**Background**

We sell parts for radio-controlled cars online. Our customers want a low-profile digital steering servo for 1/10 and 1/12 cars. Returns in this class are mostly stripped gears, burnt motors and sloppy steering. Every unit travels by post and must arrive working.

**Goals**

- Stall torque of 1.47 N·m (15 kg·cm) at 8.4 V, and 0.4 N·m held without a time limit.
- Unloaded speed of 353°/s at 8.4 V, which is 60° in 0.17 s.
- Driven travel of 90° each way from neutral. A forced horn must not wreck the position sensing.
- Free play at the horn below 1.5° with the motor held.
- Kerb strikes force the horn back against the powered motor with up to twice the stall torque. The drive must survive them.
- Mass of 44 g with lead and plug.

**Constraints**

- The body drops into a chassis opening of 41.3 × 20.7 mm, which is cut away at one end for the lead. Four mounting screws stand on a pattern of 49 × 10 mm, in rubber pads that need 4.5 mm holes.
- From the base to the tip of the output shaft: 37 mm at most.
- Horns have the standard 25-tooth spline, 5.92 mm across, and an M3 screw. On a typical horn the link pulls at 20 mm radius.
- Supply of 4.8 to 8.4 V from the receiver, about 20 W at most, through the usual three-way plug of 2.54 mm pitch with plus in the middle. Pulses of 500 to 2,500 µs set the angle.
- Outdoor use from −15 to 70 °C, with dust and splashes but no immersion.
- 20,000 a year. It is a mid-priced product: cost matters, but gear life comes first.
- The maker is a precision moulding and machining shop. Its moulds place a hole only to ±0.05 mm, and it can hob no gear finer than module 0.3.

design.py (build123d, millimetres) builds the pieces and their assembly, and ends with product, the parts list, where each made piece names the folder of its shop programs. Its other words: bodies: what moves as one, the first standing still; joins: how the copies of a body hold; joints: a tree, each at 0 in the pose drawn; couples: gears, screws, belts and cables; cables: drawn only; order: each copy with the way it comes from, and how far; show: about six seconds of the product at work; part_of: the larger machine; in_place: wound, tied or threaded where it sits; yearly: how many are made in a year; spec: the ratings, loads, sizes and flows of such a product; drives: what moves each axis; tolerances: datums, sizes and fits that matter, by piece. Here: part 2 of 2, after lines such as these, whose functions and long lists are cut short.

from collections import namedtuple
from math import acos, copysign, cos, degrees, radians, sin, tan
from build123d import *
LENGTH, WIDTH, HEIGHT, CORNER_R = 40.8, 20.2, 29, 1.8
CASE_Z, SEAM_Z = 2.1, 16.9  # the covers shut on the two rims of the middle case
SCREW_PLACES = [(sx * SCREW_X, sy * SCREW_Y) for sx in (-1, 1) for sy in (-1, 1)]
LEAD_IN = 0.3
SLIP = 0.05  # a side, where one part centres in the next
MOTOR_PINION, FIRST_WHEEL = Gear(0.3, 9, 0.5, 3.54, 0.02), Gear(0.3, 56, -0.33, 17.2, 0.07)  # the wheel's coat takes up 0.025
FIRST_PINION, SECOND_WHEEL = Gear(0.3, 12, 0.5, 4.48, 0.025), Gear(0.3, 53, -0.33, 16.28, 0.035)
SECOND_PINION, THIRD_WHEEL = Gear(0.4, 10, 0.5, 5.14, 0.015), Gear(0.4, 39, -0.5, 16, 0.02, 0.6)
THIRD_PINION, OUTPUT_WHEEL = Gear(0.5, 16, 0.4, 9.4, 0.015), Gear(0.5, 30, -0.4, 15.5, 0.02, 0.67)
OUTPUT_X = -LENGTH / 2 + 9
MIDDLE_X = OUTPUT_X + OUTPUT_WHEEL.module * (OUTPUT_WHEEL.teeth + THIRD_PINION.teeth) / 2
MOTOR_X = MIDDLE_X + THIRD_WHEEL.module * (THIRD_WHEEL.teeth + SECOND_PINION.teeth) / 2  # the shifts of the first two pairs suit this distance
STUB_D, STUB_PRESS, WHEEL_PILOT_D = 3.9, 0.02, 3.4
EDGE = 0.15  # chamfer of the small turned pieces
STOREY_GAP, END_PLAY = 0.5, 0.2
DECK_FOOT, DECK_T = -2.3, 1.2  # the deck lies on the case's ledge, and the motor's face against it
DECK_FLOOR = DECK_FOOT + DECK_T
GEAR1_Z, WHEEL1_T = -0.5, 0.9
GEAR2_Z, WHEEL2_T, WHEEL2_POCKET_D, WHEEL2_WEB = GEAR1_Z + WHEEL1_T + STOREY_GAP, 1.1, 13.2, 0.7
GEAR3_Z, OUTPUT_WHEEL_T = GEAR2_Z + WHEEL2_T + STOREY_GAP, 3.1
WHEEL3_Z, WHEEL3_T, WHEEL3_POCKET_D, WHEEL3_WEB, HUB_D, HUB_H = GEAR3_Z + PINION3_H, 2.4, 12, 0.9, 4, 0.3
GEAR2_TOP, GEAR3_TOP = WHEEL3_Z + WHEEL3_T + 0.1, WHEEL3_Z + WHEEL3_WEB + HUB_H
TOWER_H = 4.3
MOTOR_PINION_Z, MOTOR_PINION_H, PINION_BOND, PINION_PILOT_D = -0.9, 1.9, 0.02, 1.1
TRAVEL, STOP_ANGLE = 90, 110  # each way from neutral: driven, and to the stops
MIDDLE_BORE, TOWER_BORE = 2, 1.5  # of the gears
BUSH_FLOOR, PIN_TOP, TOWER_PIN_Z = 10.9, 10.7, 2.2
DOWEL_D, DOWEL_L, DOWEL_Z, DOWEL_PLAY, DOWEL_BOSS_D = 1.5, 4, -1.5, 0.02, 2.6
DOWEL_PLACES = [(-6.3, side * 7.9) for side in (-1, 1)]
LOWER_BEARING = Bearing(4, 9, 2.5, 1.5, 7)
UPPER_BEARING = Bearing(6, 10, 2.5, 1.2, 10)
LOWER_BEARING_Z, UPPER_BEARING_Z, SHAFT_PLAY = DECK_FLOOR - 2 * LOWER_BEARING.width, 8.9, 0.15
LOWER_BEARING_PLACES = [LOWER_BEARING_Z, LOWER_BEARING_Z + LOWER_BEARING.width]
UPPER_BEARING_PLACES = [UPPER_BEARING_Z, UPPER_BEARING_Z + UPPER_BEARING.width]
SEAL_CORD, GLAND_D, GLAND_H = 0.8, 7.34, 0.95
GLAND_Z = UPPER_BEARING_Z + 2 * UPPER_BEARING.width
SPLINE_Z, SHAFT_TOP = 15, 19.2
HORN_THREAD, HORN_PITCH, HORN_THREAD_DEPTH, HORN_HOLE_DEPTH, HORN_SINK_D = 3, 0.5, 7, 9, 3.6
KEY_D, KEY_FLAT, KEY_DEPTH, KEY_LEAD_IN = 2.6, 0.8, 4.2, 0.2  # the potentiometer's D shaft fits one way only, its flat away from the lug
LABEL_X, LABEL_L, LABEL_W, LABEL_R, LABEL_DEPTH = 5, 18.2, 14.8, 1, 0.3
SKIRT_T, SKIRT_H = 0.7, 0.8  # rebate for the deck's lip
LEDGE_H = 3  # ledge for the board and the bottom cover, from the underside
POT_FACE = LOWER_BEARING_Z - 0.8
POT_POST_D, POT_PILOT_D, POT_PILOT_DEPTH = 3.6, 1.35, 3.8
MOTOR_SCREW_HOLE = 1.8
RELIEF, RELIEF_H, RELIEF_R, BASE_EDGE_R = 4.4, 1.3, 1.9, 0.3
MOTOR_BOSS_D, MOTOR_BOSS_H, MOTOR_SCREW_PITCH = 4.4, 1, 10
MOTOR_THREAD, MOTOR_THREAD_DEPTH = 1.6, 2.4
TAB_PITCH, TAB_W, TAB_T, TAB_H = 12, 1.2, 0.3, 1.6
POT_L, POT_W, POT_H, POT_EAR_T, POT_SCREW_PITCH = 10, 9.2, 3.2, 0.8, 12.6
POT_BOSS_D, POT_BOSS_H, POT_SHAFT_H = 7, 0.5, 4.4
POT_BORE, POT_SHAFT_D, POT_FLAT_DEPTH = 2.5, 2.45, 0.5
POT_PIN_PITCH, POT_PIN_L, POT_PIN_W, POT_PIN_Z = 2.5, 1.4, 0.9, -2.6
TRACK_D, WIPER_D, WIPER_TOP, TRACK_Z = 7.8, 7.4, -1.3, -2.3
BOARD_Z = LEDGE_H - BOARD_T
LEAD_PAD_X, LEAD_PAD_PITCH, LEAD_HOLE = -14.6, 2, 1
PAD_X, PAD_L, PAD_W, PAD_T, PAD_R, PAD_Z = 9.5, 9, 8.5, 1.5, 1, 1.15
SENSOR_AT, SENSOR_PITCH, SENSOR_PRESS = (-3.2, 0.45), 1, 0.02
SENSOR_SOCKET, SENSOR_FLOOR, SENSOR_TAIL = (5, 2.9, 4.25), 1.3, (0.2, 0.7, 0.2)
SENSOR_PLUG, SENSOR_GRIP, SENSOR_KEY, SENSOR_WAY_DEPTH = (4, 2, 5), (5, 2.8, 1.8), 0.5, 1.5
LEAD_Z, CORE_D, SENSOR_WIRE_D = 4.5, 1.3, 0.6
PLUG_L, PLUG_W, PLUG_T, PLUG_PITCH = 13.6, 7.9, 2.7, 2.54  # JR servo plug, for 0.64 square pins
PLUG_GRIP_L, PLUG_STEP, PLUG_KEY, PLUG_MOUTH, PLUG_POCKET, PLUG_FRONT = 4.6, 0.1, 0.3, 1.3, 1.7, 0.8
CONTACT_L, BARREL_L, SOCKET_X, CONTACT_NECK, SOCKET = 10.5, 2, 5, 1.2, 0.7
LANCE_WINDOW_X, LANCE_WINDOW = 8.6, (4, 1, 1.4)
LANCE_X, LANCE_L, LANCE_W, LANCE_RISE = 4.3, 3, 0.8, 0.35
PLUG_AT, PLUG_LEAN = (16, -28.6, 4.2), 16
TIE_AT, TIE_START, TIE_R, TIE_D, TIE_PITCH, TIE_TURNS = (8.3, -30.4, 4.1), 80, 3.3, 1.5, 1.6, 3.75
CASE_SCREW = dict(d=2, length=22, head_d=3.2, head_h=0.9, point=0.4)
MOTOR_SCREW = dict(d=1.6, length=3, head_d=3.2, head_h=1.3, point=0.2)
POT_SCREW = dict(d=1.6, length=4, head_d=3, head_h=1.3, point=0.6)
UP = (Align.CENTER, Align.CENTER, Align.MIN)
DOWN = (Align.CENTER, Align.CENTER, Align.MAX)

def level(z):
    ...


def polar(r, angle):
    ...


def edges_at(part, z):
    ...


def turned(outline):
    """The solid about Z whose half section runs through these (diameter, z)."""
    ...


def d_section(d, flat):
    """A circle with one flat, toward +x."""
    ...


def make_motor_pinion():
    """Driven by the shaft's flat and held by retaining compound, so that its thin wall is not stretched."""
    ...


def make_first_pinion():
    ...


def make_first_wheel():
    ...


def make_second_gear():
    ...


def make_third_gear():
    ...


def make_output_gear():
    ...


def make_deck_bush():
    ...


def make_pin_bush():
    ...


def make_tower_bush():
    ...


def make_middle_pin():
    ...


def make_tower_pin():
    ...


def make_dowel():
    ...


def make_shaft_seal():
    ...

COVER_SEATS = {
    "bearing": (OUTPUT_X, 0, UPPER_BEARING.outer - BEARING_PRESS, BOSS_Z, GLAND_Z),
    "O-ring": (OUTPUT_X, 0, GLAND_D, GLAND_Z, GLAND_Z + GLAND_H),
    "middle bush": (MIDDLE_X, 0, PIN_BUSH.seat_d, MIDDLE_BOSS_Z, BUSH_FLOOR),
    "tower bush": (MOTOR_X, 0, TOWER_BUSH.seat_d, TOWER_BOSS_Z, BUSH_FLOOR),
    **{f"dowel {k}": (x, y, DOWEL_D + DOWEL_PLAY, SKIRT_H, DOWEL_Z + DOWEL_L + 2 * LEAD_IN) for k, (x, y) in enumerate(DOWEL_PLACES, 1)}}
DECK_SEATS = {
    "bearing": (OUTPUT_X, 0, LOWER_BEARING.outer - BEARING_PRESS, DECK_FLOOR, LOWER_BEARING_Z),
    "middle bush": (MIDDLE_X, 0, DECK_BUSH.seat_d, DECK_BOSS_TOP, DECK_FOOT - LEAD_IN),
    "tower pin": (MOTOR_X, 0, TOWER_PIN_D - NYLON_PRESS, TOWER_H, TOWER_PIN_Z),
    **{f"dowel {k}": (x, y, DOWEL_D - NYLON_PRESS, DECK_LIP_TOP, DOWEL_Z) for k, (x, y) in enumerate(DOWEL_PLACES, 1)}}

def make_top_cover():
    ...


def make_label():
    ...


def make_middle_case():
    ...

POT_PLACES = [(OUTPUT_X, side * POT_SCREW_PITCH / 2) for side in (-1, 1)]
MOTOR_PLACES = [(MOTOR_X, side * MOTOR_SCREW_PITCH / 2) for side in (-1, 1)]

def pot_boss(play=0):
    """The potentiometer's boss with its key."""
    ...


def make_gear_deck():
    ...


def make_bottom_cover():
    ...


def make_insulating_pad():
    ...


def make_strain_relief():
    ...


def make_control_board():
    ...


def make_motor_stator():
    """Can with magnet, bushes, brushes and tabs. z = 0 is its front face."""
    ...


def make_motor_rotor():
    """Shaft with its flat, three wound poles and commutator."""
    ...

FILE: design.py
def make_potentiometer_body():
    """z = 0 is the face that lies against the deck."""
    with BuildPart() as piece:
        with BuildSketch():
            RectangleRounded(POT_L, POT_W, 1)
        extrude(amount=-POT_H)
        with BuildSketch():
            SlotCenterToCenter(POT_SCREW_PITCH, POT_POST_D, rotation=90)
            with GridLocations(1, POT_SCREW_PITCH, 1, 2):
                Circle(MOTOR_SCREW_HOLE / 2, mode=Mode.SUBTRACT)
        extrude(amount=-POT_EAR_T)
        extrude(pot_boss(), amount=POT_BOSS_H)
        chamfer(edges_at(piece, POT_BOSS_H), 0.2)
        with Locations((-POT_L / 2, 0, POT_PIN_Z)), GridLocations(1, POT_PIN_PITCH, 1, 3):
            Box(2 * POT_PIN_L, POT_PIN_W, TAB_T)
        add(turned([(0, POT_BOSS_H), (POT_BORE, POT_BOSS_H), (POT_BORE, WIPER_TOP), (TRACK_D, WIPER_TOP), (TRACK_D, TRACK_Z), (0, TRACK_Z)]), mode=Mode.SUBTRACT)
    return piece.part


def make_potentiometer_shaft():
    """D shaft with the wiper's disc; in the middle of the track, the flat faces away from the pins."""
    with BuildPart() as piece:
        shoulder = POT_BOSS_H + 2 * SLIP
        add(turned([(0, shoulder), (POT_SHAFT_D, shoulder), (POT_SHAFT_D, WIPER_TOP - SLIP), (WIPER_D, WIPER_TOP - SLIP), (WIPER_D, TRACK_Z + SLIP), (0, TRACK_Z + SLIP)]))
        extrude(d_section(POT_SHAFT_D, POT_SHAFT_D / 2 - POT_FLAT_DEPTH), amount=POT_SHAFT_H)
        chamfer(edges_at(piece, POT_SHAFT_H), LEAD_IN)
    return piece.part


def sensor_key(play=0):
    """The plug's section: two cut corners let it in one way only."""
    with BuildSketch() as section:
        Rectangle(SENSOR_PLUG[0] + 2 * play, SENSOR_PLUG[1] + 2 * play)
        chamfer(section.vertices().group_by(Axis.Y)[-1], SENSOR_KEY)
    return section.sketch


def make_sensor_socket():
    """Shroud and solder tails; z = 0 is the top of the board."""
    with BuildPart() as piece:
        Box(*SENSOR_SOCKET, align=UP)
        with BuildSketch(level(SENSOR_FLOOR)):
            add(sensor_key(-SENSOR_PRESS / 2))
        extrude(amount=SENSOR_SOCKET[2], mode=Mode.SUBTRACT)
        with Locations((0, -SENSOR_SOCKET[1] / 2)), GridLocations(SENSOR_PITCH, 1, 3, 1):
            Box(*SENSOR_TAIL, align=(Align.CENTER, Align.MAX, Align.MIN))
    return piece.part


def make_sensor_plug():
    with BuildPart() as piece:
        extrude(sensor_key(), amount=SENSOR_PLUG[2])
        with Locations((0, 0, SENSOR_PLUG[2])):
            Box(*SENSOR_GRIP, align=DOWN)
            with GridLocations(SENSOR_PITCH, 1, 3, 1):
                Hole(SENSOR_WIRE_D / 2 + SLIP, SENSOR_WAY_DEPTH)
    return piece.part


def bearing_ring(bearing, inner):
    """One ring of a ball bearing."""
    pitch_r, section = (bearing.bore + bearing.outer) / 4, (bearing.outer - bearing.bore) / 2
    d0, d1 = (bearing.bore, bearing.bore + 0.62 * section) if inner else (bearing.outer - 0.62 * section, bearing.outer)
    with BuildPart() as piece:
        Cylinder(d1 / 2, bearing.width, align=UP)
        Cylinder(d0 / 2, bearing.width, align=UP, mode=Mode.SUBTRACT)
        chamfer(piece.edges().filter_by(GeomType.CIRCLE).group_by(SortBy.RADIUS)[0 if inner else -1], 0.1)
        with Locations((0, 0, bearing.width / 2)):
            if inner:
                Torus(pitch_r, bearing.ball / 2 + 0.02, mode=Mode.SUBTRACT)
            else:
                with PolarLocations(pitch_r, bearing.balls, 9):
                    Sphere(bearing.ball / 2, rotation=(0, 0, 180))
    return piece.part


def make_lower_bearing_outer_ring():
    return bearing_ring(LOWER_BEARING, False)


def make_lower_bearing_inner_ring():
    return bearing_ring(LOWER_BEARING, True)


def make_upper_bearing_outer_ring():
    return bearing_ring(UPPER_BEARING, False)


def make_upper_bearing_inner_ring():
    return bearing_ring(UPPER_BEARING, True)


def screw(d, length, head_d, head_h, point):
    """Pan head with a cross recess; the shank points to -z."""
    with BuildPart() as piece:
        Cylinder(head_d / 2, head_h, align=UP)
        fillet(edges_at(piece, head_h), head_h / 2)
        Cylinder(d / 2, length, align=DOWN)
        chamfer(edges_at(piece, -length), point)
        with BuildSketch(level(head_h)):
            Rectangle(head_d / 2, d / 4)
            Rectangle(d / 4, head_d / 2)
        extrude(amount=-0.6 * head_h, mode=Mode.SUBTRACT)
    return piece.part


def make_case_screw():
    return screw(**CASE_SCREW)


def make_motor_screw():
    return screw(**MOTOR_SCREW)


def make_potentiometer_screw():
    return screw(**POT_SCREW)


def make_plug_housing():
    """The cores enter at x = 0; the three ways lie along z."""
    with BuildPart() as piece:
        with BuildSketch(Plane.YZ):
            RectangleRounded(PLUG_T, PLUG_W, EDGE)
        extrude(amount=PLUG_GRIP_L)
        # the nose is slimmer, and two bevels key it in the receiver
        with BuildSketch(Plane.YZ) as nose:
            Rectangle(PLUG_T - 2 * PLUG_STEP, PLUG_W - 2 * PLUG_STEP)
            chamfer(nose.vertices().group_by(Axis.X)[0], PLUG_KEY)
        extrude(amount=PLUG_L)
        for size, depth in ((PLUG_POCKET, PLUG_L - PLUG_FRONT), (PLUG_MOUTH, PLUG_L)):
            with BuildSketch(Plane.YZ):
                with GridLocations(1, PLUG_PITCH, 1, 3):
                    Rectangle(size, size)
            extrude(amount=depth, mode=Mode.SUBTRACT)
        # windows for the contacts' lances
        with Locations(*[(LANCE_WINDOW_X, PLUG_T / 2, k * PLUG_PITCH) for k in (-1, 0, 1)]):
            Box(*LANCE_WINDOW, mode=Mode.SUBTRACT)
    return piece.part


def make_plug_contact():
    """Crimp barrel, neck, and a box for the square pin, with its lance."""
    side = PLUG_POCKET - 0.04
    along = (Align.MIN, Align.CENTER, Align.CENTER)
    with BuildPart() as piece:
        with BuildSketch(Plane.YZ):
            Circle(side / 2)
            Circle(CORE_D / 2, mode=Mode.SUBTRACT)
        extrude(amount=BARREL_L)
        with Locations((BARREL_L, 0, 0)):
            Box(SOCKET_X - BARREL_L, CONTACT_NECK, CONTACT_NECK, align=along)
        with BuildSketch(Plane.YZ.offset(SOCKET_X)):
            Rectangle(side, side)
            Rectangle(SOCKET, SOCKET, mode=Mode.SUBTRACT)
        extrude(amount=CONTACT_L - SOCKET_X)
        with BuildSketch():
            Polygon((LANCE_X, side / 4), (LANCE_X + LANCE_L, side / 4), (LANCE_X + LANCE_L, side / 2), (LANCE_X, side / 2 + LANCE_RISE), align=None)
        extrude(amount=LANCE_W / 2, both=True)
    return piece.part


def make_twist_tie():
    with BuildPart() as piece:
        with BuildLine() as coil:
            Helix(TIE_PITCH, TIE_PITCH * TIE_TURNS, TIE_R)
        with BuildSketch(Plane(coil.line @ 0, z_dir=coil.line % 0)):
            Circle(TIE_D / 2)
        sweep(path=coil.line, is_frenet=True)
    return piece.part


# Places


def meshed(angle, gear, mate):
    """The angle at which a mate, lying on the +x side of a gear, falls into its teeth."""
    return 180 + 180 / mate.teeth - angle * gear.teeth / mate.teeth


GEAR3_TURN = meshed(0, OUTPUT_WHEEL, THIRD_PINION)
GEAR2_TURN = meshed(GEAR3_TURN, THIRD_WHEEL, SECOND_PINION)
GEAR1_TURN = meshed(GEAR2_TURN - 180, SECOND_WHEEL, FIRST_PINION) - 180
ROTOR_TURN = meshed(GEAR1_TURN, FIRST_WHEEL, MOTOR_PINION)
PLUG_PLACE = Location(PLUG_AT) * Rot(X=PLUG_LEAN)
FLIP = Rot(X=180)


def on_deck(x, z, turn=0, y=0):
    return Location((x, y, SEAM_Z + z), (0, 0, turn))


# The ribbon's middle core from the board to the plug: x, y, z, its lean from upright toward -y, the pitch of the cores
LEAD_WAY = [
    (LEAD_PAD_X, 0, LEDGE_H, 90, LEAD_PAD_PITCH), (-16.2, 0, 4.2, 90, 1.6), (-18.1, 0, LEAD_Z, 90, CORE_D), (-20, 0, LEAD_Z, 90, CORE_D),
    *[(x, y, z, lean, CORE_D) for x, y, z, lean in (
        (-24, 0, LEAD_Z, 90), (-26, 0, LEAD_Z, 90), (-28, 0, LEAD_Z, 80), (-31.5, -0.2, 4.6, 55), (-36.4, -1, 4.4, 28), (-40.5, -3.3, 4.3, 15),
        (-43.4, -7, 4.3, 10), (-44.1, -11.8, 4.3, 0), (-42.9, -17, 4.3, -20), (-40.7, -21, 4.3, -20), (-35.8, -25, 4.2, -10),
        (-27.2, -28.5, 4.1, 5), (-18, -31.4, 4.2, 10), (-10.9, -33.1, 4.1, 15), (-3.8, -33.5, 4, 15), (2.2, -32.7, 3.8, 15), (7, -31.8, 3.8, 20),
        (11, -31.7, 3.8, 20), (14.2, -32, 3.8, 20), (17.2, -33.7, 3.8, 20), (20.5, -35.4, 3.9, 20), (23.4, -36.2, 4, 20), (25.5, -35.3, 4.1, 20),
        (26, -33.4, 4.2, 20), (24.6, -31.9, 4.3, 20), (22, -31.2, 4.3, 20), (18.5, -30.9, 4.3, 20), (14.4, -30.5, 4.3, 20), (11, -30.4, 4.3, 20),
        (7, -30.4, 4.3, 20), (2, -30.9, 4.3, 22), (-3.3, -31.3, 4.3, 24), (-7.9, -31.1, 4.3, 24), (-11.6, -29.9, 4.3, 22), (-14.1, -27.7, 4.3, 20),
        (-14.8, -25.3, 4.3, 20), (-13.6, -23.5, 4.3, 20), (-10.6, -23.3, 4.3, 20), (-4.6, -25.1, 4.4, 15), (1.6, -27.6, 4.6, 15), (6.5, -29, 4.8, 20),
        (10, -29.1, 4.8, 20))],
    (13, -28.8, 4.6, 18, 1.6), (PLUG_AT[0], *PLUG_AT[1:], PLUG_LEAN, 2.4), (PLUG_AT[0] + 2, *PLUG_AT[1:], PLUG_LEAN, PLUG_PITCH), (PLUG_AT[0] + 4.6, *PLUG_AT[1:], PLUG_LEAN, PLUG_PITCH)]


def headings(points):
    """The way that a wire runs at each of its points."""
    steps = [(b - a).normalized() for a, b in zip(points, points[1:])]
    return [(a + b).normalized() for a, b in zip(steps[:1] + steps, steps + steps[-1:])]


def wire(d, colour, points):
    return {"d": d, "finish": f"{colour} plastic", "through": [["case", [round(v, 2) for v in p], [round(v, 3) for v in h]] for p, h in zip(points, headings(points))]}


def lead_core(side, colour):
    middle, points = [Vector(*row[:3]) for row in LEAD_WAY], []
    for at, heading, (*_, lean, pitch) in zip(middle, headings(middle), LEAD_WAY):
        across = Vector(0, -sin(radians(lean)), cos(radians(lean)))
        points.append(at + (across - heading * across.dot(heading)).normalized() * side * pitch)
    return wire(CORE_D, colour, points)


# The middle sensor wire from the potentiometer to its plug: x, y, z, the way across the three from +y toward +x, their pitch.
# It has 16 of slack, so that the plug goes into its socket while the board is outside the case.
POT_PIN_AT = (OUTPUT_X - (POT_L + POT_PIN_L) / 2, 0, SEAM_Z + POT_FACE + POT_PIN_Z - TAB_T / 2)
SENSOR_PLUG_TOP = LEDGE_H + SENSOR_FLOOR + SENSOR_PLUG[2]
SENSOR_WAY = [
    (*POT_PIN_AT, 0, POT_PIN_PITCH), (-16.7, 0.3, 6.4, 0, 2.2), (-15.7, 1.2, 5.6, 0, 1.6), (-14.1, 3, 5.2, -20, 0.9), (-11.9, 5.3, 5.5, -25, 0.7),
    (-9.2, 6.6, 6.3, -10, 0.7), (-7.1, 7.2, 7.8, 0, 0.7), (-5.9, 7.2, 10.1, 10, 0.7), (-4.6, 6.4, 12.3, 40, 0.7), (-3.5, 4.6, 13.4, 75, 0.8),
    (-3.2, 2.5, 13.2, 90, 0.9), (-3.2, 1, 12, 90, SENSOR_PITCH),
    *[(*SENSOR_AT, SENSOR_PLUG_TOP + rise, 90, SENSOR_PITCH) for rise in (1, 0, -SENSOR_WAY_DEPTH)]]


def sensor_wire(side, colour):
    return wire(SENSOR_WIRE_D, colour, [Vector(x, y, z) + Vector(polar(side * pitch, 90 - across)) for x, y, z, across, pitch in SENSOR_WAY])


if __name__ == "__main__":
    dowel, case_screw, contact = make_dowel(), make_case_screw(), make_plug_contact()
    motor_screw, pot_screw = make_motor_screw(), make_potentiometer_screw()
    lower_outer, lower_inner = make_lower_bearing_outer_ring(), make_lower_bearing_inner_ring()
    upper_outer, upper_inner = make_upper_bearing_outer_ring(), make_upper_bearing_inner_ring()
    assembly = Compound(children=[
        Location((0, 0, CASE_Z)) * make_middle_case(),  # Middle case-1
        on_deck(0, 0) * make_top_cover(),  # Top cover-1
        Location((LABEL_X, 0, HEIGHT - LABEL_DEPTH)) * make_label(),  # Label-1
        Location((0, 0, 0)) * make_bottom_cover(),  # Bottom cover-1
        on_deck(0, 0) * make_gear_deck(),  # Gear deck-1
        *[Location((x, y, RELIEF_H)) * FLIP * case_screw for x, y in SCREW_PLACES],  # Case screw
        on_deck(OUTPUT_X, 0) * make_output_gear(),  # Output gear-1
        *[on_deck(OUTPUT_X, z) * lower_outer for z in LOWER_BEARING_PLACES],  # Lower bearing outer ring
        *[on_deck(OUTPUT_X, z) * lower_inner for z in LOWER_BEARING_PLACES],  # Lower bearing inner ring
        *[on_deck(OUTPUT_X, z) * upper_outer for z in UPPER_BEARING_PLACES],  # Upper bearing outer ring
        *[on_deck(OUTPUT_X, z) * upper_inner for z in UPPER_BEARING_PLACES],  # Upper bearing inner ring
        on_deck(OUTPUT_X, GLAND_Z + GLAND_H / 2) * make_shaft_seal(),  # Shaft seal-1
        on_deck(MIDDLE_X, GEAR3_Z, GEAR3_TURN) * make_third_gear(),  # Third gear-1
        on_deck(MOTOR_X, GEAR2_Z, GEAR2_TURN) * make_second_gear(),  # Second gear-1
        on_deck(MIDDLE_X, GEAR1_Z, GEAR1_TURN) * make_first_pinion(),  # First pinion-1
        on_deck(MIDDLE_X, GEAR1_Z, GEAR1_TURN) * make_first_wheel(),  # First wheel-1
        on_deck(MIDDLE_X, DECK_FOOT) * make_middle_pin(),  # Middle pin-1
        on_deck(MOTOR_X, TOWER_PIN_Z) * make_tower_pin(),  # Tower pin-1
        on_deck(MIDDLE_X, GEAR1_Z) * FLIP * make_deck_bush(),  # Deck bush-1
        on_deck(MIDDLE_X, GEAR3_TOP + END_PLAY) * make_pin_bush(),  # Pin bush-1
        on_deck(MOTOR_X, GEAR2_TOP + END_PLAY) * make_tower_bush(),  # Tower bush-1
        *[on_deck(x, DOWEL_Z, y=y) * dowel for x, y in DOWEL_PLACES],  # Dowel
        on_deck(MOTOR_X, DECK_FOOT) * make_motor_stator(),  # Motor stator-1
        on_deck(MOTOR_X, DECK_FOOT, ROTOR_TURN) * make_motor_rotor(),  # Motor rotor-1
        on_deck(MOTOR_X, MOTOR_PINION_Z, ROTOR_TURN) * make_motor_pinion(),  # Motor pinion-1
        *[on_deck(x, DECK_FLOOR, y=y) * motor_screw for x, y in MOTOR_PLACES],  # Motor screw, thread lock
        on_deck(OUTPUT_X, POT_FACE) * make_potentiometer_body(),  # Potentiometer body-1
        on_deck(OUTPUT_X, POT_FACE) * make_potentiometer_shaft(),  # Potentiometer shaft-1
        *[on_deck(x, POT_FACE - POT_EAR_T, y=y) * FLIP * pot_screw for x, y in POT_PLACES],  # Potentiometer screw
        Location((0, 0, BOARD_Z)) * make_control_board(),  # Control board-1
        Location((*SENSOR_AT, LEDGE_H)) * make_sensor_socket(),  # Sensor socket-1
        Location((*SENSOR_AT, LEDGE_H + SENSOR_FLOOR)) * make_sensor_plug(),  # Sensor plug-1
        Location((PAD_X, 0, PAD_Z)) * make_insulating_pad(),  # Insulating pad-1
        Location((-LENGTH / 2, 0, LEAD_Z)) * make_strain_relief(),  # Strain relief-1
        PLUG_PLACE * make_plug_housing(),  # Plug housing-1
        *[PLUG_PLACE * Pos(PLUG_L - PLUG_FRONT - CONTACT_L, 0, k * PLUG_PITCH) * contact for k in (1, 0, -1)],  # Plug contact
        Location(TIE_AT, (0, 90, TIE_START)) * make_twist_tie(),  # Twist tie-1
    ])

WHEEL_ALLOY, GEAR_STEEL, BRASS, NYLON = "aluminium 7075-T6", "stainless steel 420", "brass C360", "PA6-GF30"
GREASE = "synthetic gear grease with PTFE, NLGI 2, -40 to 120 C"  # 0.3 g in all, on every tooth, pin, thrust face and the O-ring
BLACK, GOLD = "#1e1c28 plastic", "#e4ae1e anodised aluminium"
MOTOR = "brushed DC motor 17 x 11.5, 8.4 V 2.4 A, 11900 rpm, 10.5 mN m stall, D-cut shaft"
POTENTIOMETER = "potentiometer 5 kOhm 10 mm, 240 degrees"
PLUG = "JR servo plug, 3 ways at 2.54 mm, 3 A"
B684, MR106 = "ball bearing 684 open 4x9x2.5, greased", "ball bearing MR106 open 6x10x2.5, greased"
ABOVE, BELOW = [0, 0, 1], [0, 0, -1]


def made(folder, material, finish):
    return {"folder": folder, "material": material, "finish": finish}


def bought(name, material, finish, grams, **more):
    return {"bought": name, "material": material, "finish": finish, "grams": grams, **more}


def hinge(name, body, x, z, **more):
    return {"name": name, "type": "hinge", "on": "case", "moves": body, "at": [x, 0, SEAM_Z + z], "axis": ABOVE, **more}


def on_centre(x, y, d, mouth, floor):
    return {"at": [round(x, 2), y, round((mouth + floor) / 2, 2)], "d": d, "position": 0.04}


def put(way, travel, *copies):
    return {"put": list(copies), "from": way, "travel": travel}


def greased(step):
    return {**step, "lubricant": GREASE}


def copies(name, count):
    return [f"{name}-{k + 1}" for k in range(count)]


def pair(group, first, second, way):
    return {"group": group, "steps": [{"put": [first]}, put(way, 10, second)]}


product = {
    "name": "Low-profile digital RC steering servo",
    "yearly": 20000,
    "part_of": "radio-controlled model car",
    "pieces": {
        "Middle case": made("middle_case", "aluminium 6063-T6", GOLD),
        "Top cover": made("top_cover", NYLON, BLACK),
        "Bottom cover": made("bottom_cover", NYLON, BLACK),
        "Gear deck": made("gear_deck", NYLON, BLACK),
        "Label": made("label", "PET", "#121212 plastic"),
        # The three loaded gears are metal-injection moulded, each in one piece: no hob cuts the spline or runs out against a wheel,
        # and a hardened wheel would crack on a pressed stub
        "Output gear": {**made("output_gear", GEAR_STEEL, "stainless steel"),
                        "threads": [{"male": False, "d": HORN_THREAD, "pitch": HORN_PITCH, "from": [0, 0, SHAFT_TOP], "to": [0, 0, SHAFT_TOP - HORN_THREAD_DEPTH]}]},
        "Third gear": made("third_gear", GEAR_STEEL, "stainless steel"),
        "Second gear": made("second_gear", GEAR_STEEL, "stainless steel"),
        "First pinion": made("first_pinion", GEAR_STEEL, "stainless steel"),
        "First wheel": made("first_wheel", WHEEL_ALLOY, "#77756e anodised aluminium"),
        "Motor pinion": made("motor_pinion", GEAR_STEEL, "stainless steel"),
        "Deck bush": made("deck_bush", BRASS, "brass"),
        "Pin bush": made("pin_bush", BRASS, "brass"),
        "Tower bush": made("tower_bush", BRASS, "brass"),
        "Middle pin": made("middle_pin", "bearing steel 100Cr6", "steel"),
        "Tower pin": made("tower_pin", "bearing steel 100Cr6", "steel"),
        "Control board": made("control_board", "FR4", "green plastic"),
        "Insulating pad": made("insulating_pad", "foam", "dark grey foam"),
        "Strain relief": made("strain_relief", "rubber NBR", "black rubber"),
        "Motor stator": bought(MOTOR, "steel", "zinc steel", 10, threads=[
            {"male": False, "d": MOTOR_THREAD, "pitch": 0.35, "from": [0, y, 0], "to": [0, y, -MOTOR_THREAD_DEPTH]} for y in (-MOTOR_SCREW_PITCH / 2, MOTOR_SCREW_PITCH / 2)]),
        "Motor rotor": bought(MOTOR, "steel", "copper", 4),
        "Potentiometer body": bought(POTENTIOMETER, "PBT-GF30", "#26344a plastic", 0.8),
        "Potentiometer shaft": bought(POTENTIOMETER, "acetal (POM)", "white plastic", 0.15),
        "Lower bearing outer ring": bought(B684, "bearing steel 100Cr6", "steel", 0.45),
        "Lower bearing inner ring": bought(B684, "bearing steel 100Cr6", "steel", 0.2),

        "Upper bearing outer ring": bought(MR106, "bearing steel 100Cr6", "steel", 0.38),
        "Upper bearing inner ring": bought(MR106, "bearing steel 100Cr6", "steel", 0.2),
        "Shaft seal": {"bought": f"ORING {UPPER_BEARING.bore}x{SEAL_CORD}", "material": "rubber NBR"},
        "Dowel": {"bought": f"ISO2338 {DOWEL_D}x{DOWEL_L}"},
        "Sensor socket": bought("JST BM03B-SRSS-TB socket, 3 ways at 1 mm", "PA6", "#e8e2cf plastic", 0.08),
        "Sensor plug": bought("JST SHR-03V-S-B plug, 3 ways at 1 mm, with crimped contacts", "PA6", "white plastic", 0.04),
        "Motor screw, thread lock": {"bought": "ISO7045 M1.6x3"},
        "Potentiometer screw": {"bought": "TAPPING 1.6x4"},
        "Case screw": bought("thread-forming screw for plastics 2 x 22, small pan head", "steel", "blackened steel", 0.5, threads=[
            {"male": True, "d": CASE_SCREW["d"], "pitch": -0.7, "from": [0, 0, 8 - CASE_SCREW["length"]], "to": [0, 0, -CASE_SCREW["length"]]}]),
        "Plug housing": bought(PLUG, "PA6", BLACK, 0.2),
        "Plug contact": bought(PLUG, "phosphor bronze", "tin", 0.08),
        "Twist tie": bought("twist tie, PVC-coated wire 1.5 x 80", "PVC", BLACK, 0.35, flexible=True),
    },
    "bodies": {
        "case": ["Middle case-1"],
        # The inner rings slide on their journals and turn with them by friction only
        "output": ["Output gear-1", *copies("Lower bearing inner ring", 2), *copies("Upper bearing inner ring", 2), "Potentiometer shaft-1"],
        "third gear": ["Third gear-1"],
        "second gear": ["Second gear-1"],
        "first gear": ["First pinion-1", "First wheel-1"],
        "rotor": ["Motor rotor-1", "Motor pinion-1"],
    },
    "joins": [
        *[[ring, "Gear deck-1", "press"] for ring in copies("Lower bearing outer ring", 2)],
        *[[ring, "Top cover-1", "press"] for ring in copies("Upper bearing outer ring", 2)],
        ["First wheel-1", "First pinion-1", "press"],
        ["Motor pinion-1", "Motor rotor-1", "glue"],  # retaining compound; the flat drives
        ["Deck bush-1", "Gear deck-1", "press"],
        ["Pin bush-1", "Top cover-1", "press"],
        ["Tower bush-1", "Top cover-1", "press"],
        ["Middle pin-1", "Deck bush-1", "press"],
        ["Tower pin-1", "Gear deck-1", "press"],
        *[[dowel, "Gear deck-1", "press"] for dowel in copies("Dowel", 2)],
        ["Motor stator-1", "Middle case-1", "glue"],  # heat-conducting silicone, 1.5 W/m K: 0.2 K/W from can to case
        ["Control board-1", "Motor stator-1", "solder"],
        ["Sensor socket-1", "Control board-1", "solder"],
        ["Sensor plug-1", "Sensor socket-1", "press"],  # friction lock
        # pad and label are self-adhesive
        ["Insulating pad-1", "Bottom cover-1", "glue"],
        ["Label-1", "Top cover-1", "glue"],
    ],
    "joints": [
        # The output's range is the controller's; the lug meets its stops 20 degrees further on each side
        hinge("output", "output", OUTPUT_X, GEAR3_Z, range=[-TRAVEL, TRAVEL]),
        hinge("third gear", "third gear", MIDDLE_X, WHEEL3_Z),
        hinge("second gear", "second gear", MOTOR_X, TOWER_H),
        hinge("first gear", "first gear", MIDDLE_X, GEAR1_Z),
        hinge("rotor", "rotor", MOTOR_X, DECK_FOOT),
    ],
    "couples": [
        {"follows": "third gear", "drive": "output", "ratio": -OUTPUT_WHEEL.teeth / THIRD_PINION.teeth, "between": ["Third gear-1", "Output gear-1"]},
        {"follows": "second gear", "drive": "third gear", "ratio": -THIRD_WHEEL.teeth / SECOND_PINION.teeth, "between": ["Second gear-1", "Third gear-1"]},
        {"follows": "first gear", "drive": "second gear", "ratio": -SECOND_WHEEL.teeth / FIRST_PINION.teeth, "between": ["First pinion-1", "Second gear-1"]},
        {"follows": "rotor", "drive": "first gear", "ratio": -FIRST_WHEEL.teeth / MOTOR_PINION.teeth, "between": ["Motor pinion-1", "First wheel-1"]},
    ],
    "drives": [{"joint": "output", "by": ["Motor stator-1", "Motor rotor-1"], "rated": 0.4, "peak": 1.47, "speed": 353, "brake": False}],
    # Rails: VBAT, 4.8 to 8.4 V and 2.4 A at stall, from the receiver through the plug and the red and black cores (22 AWG) to J1;
    #        3.3 V, 15 mA, from regulator U1, for controller U2 and the potentiometer.
    # Motor: H-bridge Q1 to Q4 (30 V, 5 A), through its two tabs, which are soldered in the board at M1.
    #        Shunt R10 gives the controller the motor's current, which it caps at 2.4 A, also when the motor reverses or is forced back;
    #        from it and the chip's own temperature it follows the winding's heat,
    #        and cuts back to the lasting 0.65 A after 3 s of stall or at 130 C.
    # Potentiometer: three 30 AWG wires to the keyed plug in J2; its wiper goes to the controller's ADC.
    # Command pulse and programming card: white core to J1 and the controller's timer input.
    # The servo has no brake, fan or stop button: cutting the supply stops it.
    "cables": [
        lead_core(1, "#1c1c26"), lead_core(0, "#d0281e"), lead_core(-1, "white"),
        sensor_wire(1, "red"), sensor_wire(0, "white"), sensor_wire(-1, "black"),
    ],
    "order": [
        {"group": "motor", "steps": [{"put": ["Motor stator-1", "Motor rotor-1"]}, put(ABOVE, 5, "Motor pinion-1")]},
        {"group": "deck", "steps": [
            {"put": ["Gear deck-1"]},
            put(ABOVE, 8, "Deck bush-1", "Tower pin-1"),
            *[put(ABOVE, 8, f"Lower bearing outer ring-{k}", f"Lower bearing inner ring-{k}") for k in (1, 2)],
            put(BELOW, 10, "@motor"),
            put(ABOVE, 14, *copies("Motor screw, thread lock", 2)),
            put(BELOW, 10, "Potentiometer body-1", "Potentiometer shaft-1"),
            put(BELOW, 10, *copies("Potentiometer screw", 2))]},
        pair("first gear", "First pinion-1", "First wheel-1", BELOW),
        {"group": "top", "steps": [
            {"put": ["Top cover-1"]},
            put(BELOW, 14, "Pin bush-1", "Tower bush-1"),
            greased(put(BELOW, 17, "Shaft seal-1")),
            *[put(BELOW, 17, f"Upper bearing outer ring-{k}", f"Upper bearing inner ring-{k}") for k in (2, 1)],
            put(ABOVE, 3, "Label-1")]},
        {"group": "board", "steps": [{"put": ["Control board-1"]}, put(ABOVE, 5, "Sensor socket-1"), put(ABOVE, 5, "Sensor plug-1")]},
        pair("bottom", "Bottom cover-1", "Insulating pad-1", ABOVE),
        {"group": "plug", "steps": [{"put": ["Plug housing-1", *copies("Plug contact", 3)]}]},
        {"put": ["Middle case-1"]},
        put(ABOVE, 18, "@deck"),  # with the adhesive on the motor's can
        # The lead is drawn through the strain relief and soldered to the board, so the two go in together; the sensor's plug is mated first
        put(BELOW, 8, "@board", "Strain relief-1"),
        greased({"put": ["@first gear"], "path": [[0, 0, 1.2], [-1.1, 0, 0], [0, 0, 14]]}),
        greased(put(ABOVE, 14, "Middle pin-1")),  # pressed down to the web of the case
        put(ABOVE, 8, *copies("Dowel", 2)),
        greased(put(ABOVE, 12, "Second gear-1")),
        greased(put(ABOVE, 19, "Output gear-1")),  # lug toward the cable end, on the potentiometer's D shaft at mid-track
        greased(put(ABOVE, 16, "Third gear-1")),
        put(ABOVE, 22, "@top"),
        put(BELOW, 6, "@bottom"),
        put(BELOW, 25, *copies("Case screw", 4)),
        put([1, 0, 0], 10, "@plug"),
        {"put": ["Twist tie-1"], "in_place": "wound"},
    ],
    "show": [
        {"move": {"output": TRAVEL}, "seconds": 1.2},
        {"move": {"output": -TRAVEL}, "seconds": 2},
        {"move": {"output": 30}, "seconds": 1.4},
        {"move": {"output": -30}, "seconds": 0.8},
        {"move": {"output": 0}, "seconds": 0.6},
    ],
    # The deck is set up on the motor's pilot bore. The first wheel is hobbed on its toothed hole, and the moulded gears are reamed in a
    # jig that centres them by their teeth.
    "tolerances": {
        "Gear deck": {"datums": [[0, WIDTH / 4, DECK_FOOT], [MOTOR_X, 0, DECK_FOOT + DECK_T / 2], [OUTPUT_X, 0, DECK_FLOOR - 1]],
                      "features": [*[on_centre(*sizes) for sizes in DECK_SEATS.values()], {"at": [MOTOR_X + TOWER_BORE, 0, TOWER_H], "place": 0.03}]},
        "Top cover": {"datums": [[0, (WIDTH - SKIRT_T) / 2, 0], *[[x, y, SKIRT_H + 1] for x, y in DOWEL_PLACES]],
                      "features": [*[on_centre(*sizes) for sizes in COVER_SEATS.values()], *[{"at": [x + 1, 0, BUSH_FLOOR], "place": 0.03} for x in (MIDDLE_X, MOTOR_X)]]},
        "First wheel": {"features": [{"at": [0, 0, WHEEL1_T / 2], "d": STUB_D - STUB_PRESS, "position": 0.02}]},
        "Output gear": {"features": [{"at": [0, 0, LOWER_BEARING_Z + KEY_DEPTH / 4], "d": KEY_D, "size": [-0.05, 0.05]}]},
    },
    "spec": {
        "grams": 44, "volts": 8.4, "watts": 20, "use": "vehicle", "celsius": [-15, 70],
        "size": [None, None, SEAM_Z + SHAFT_TOP],
        "mates": [["Output gear-1", "M3"]],
        "loads": [{"joint": "output", "newton_metres": 1.47}],
    },
}
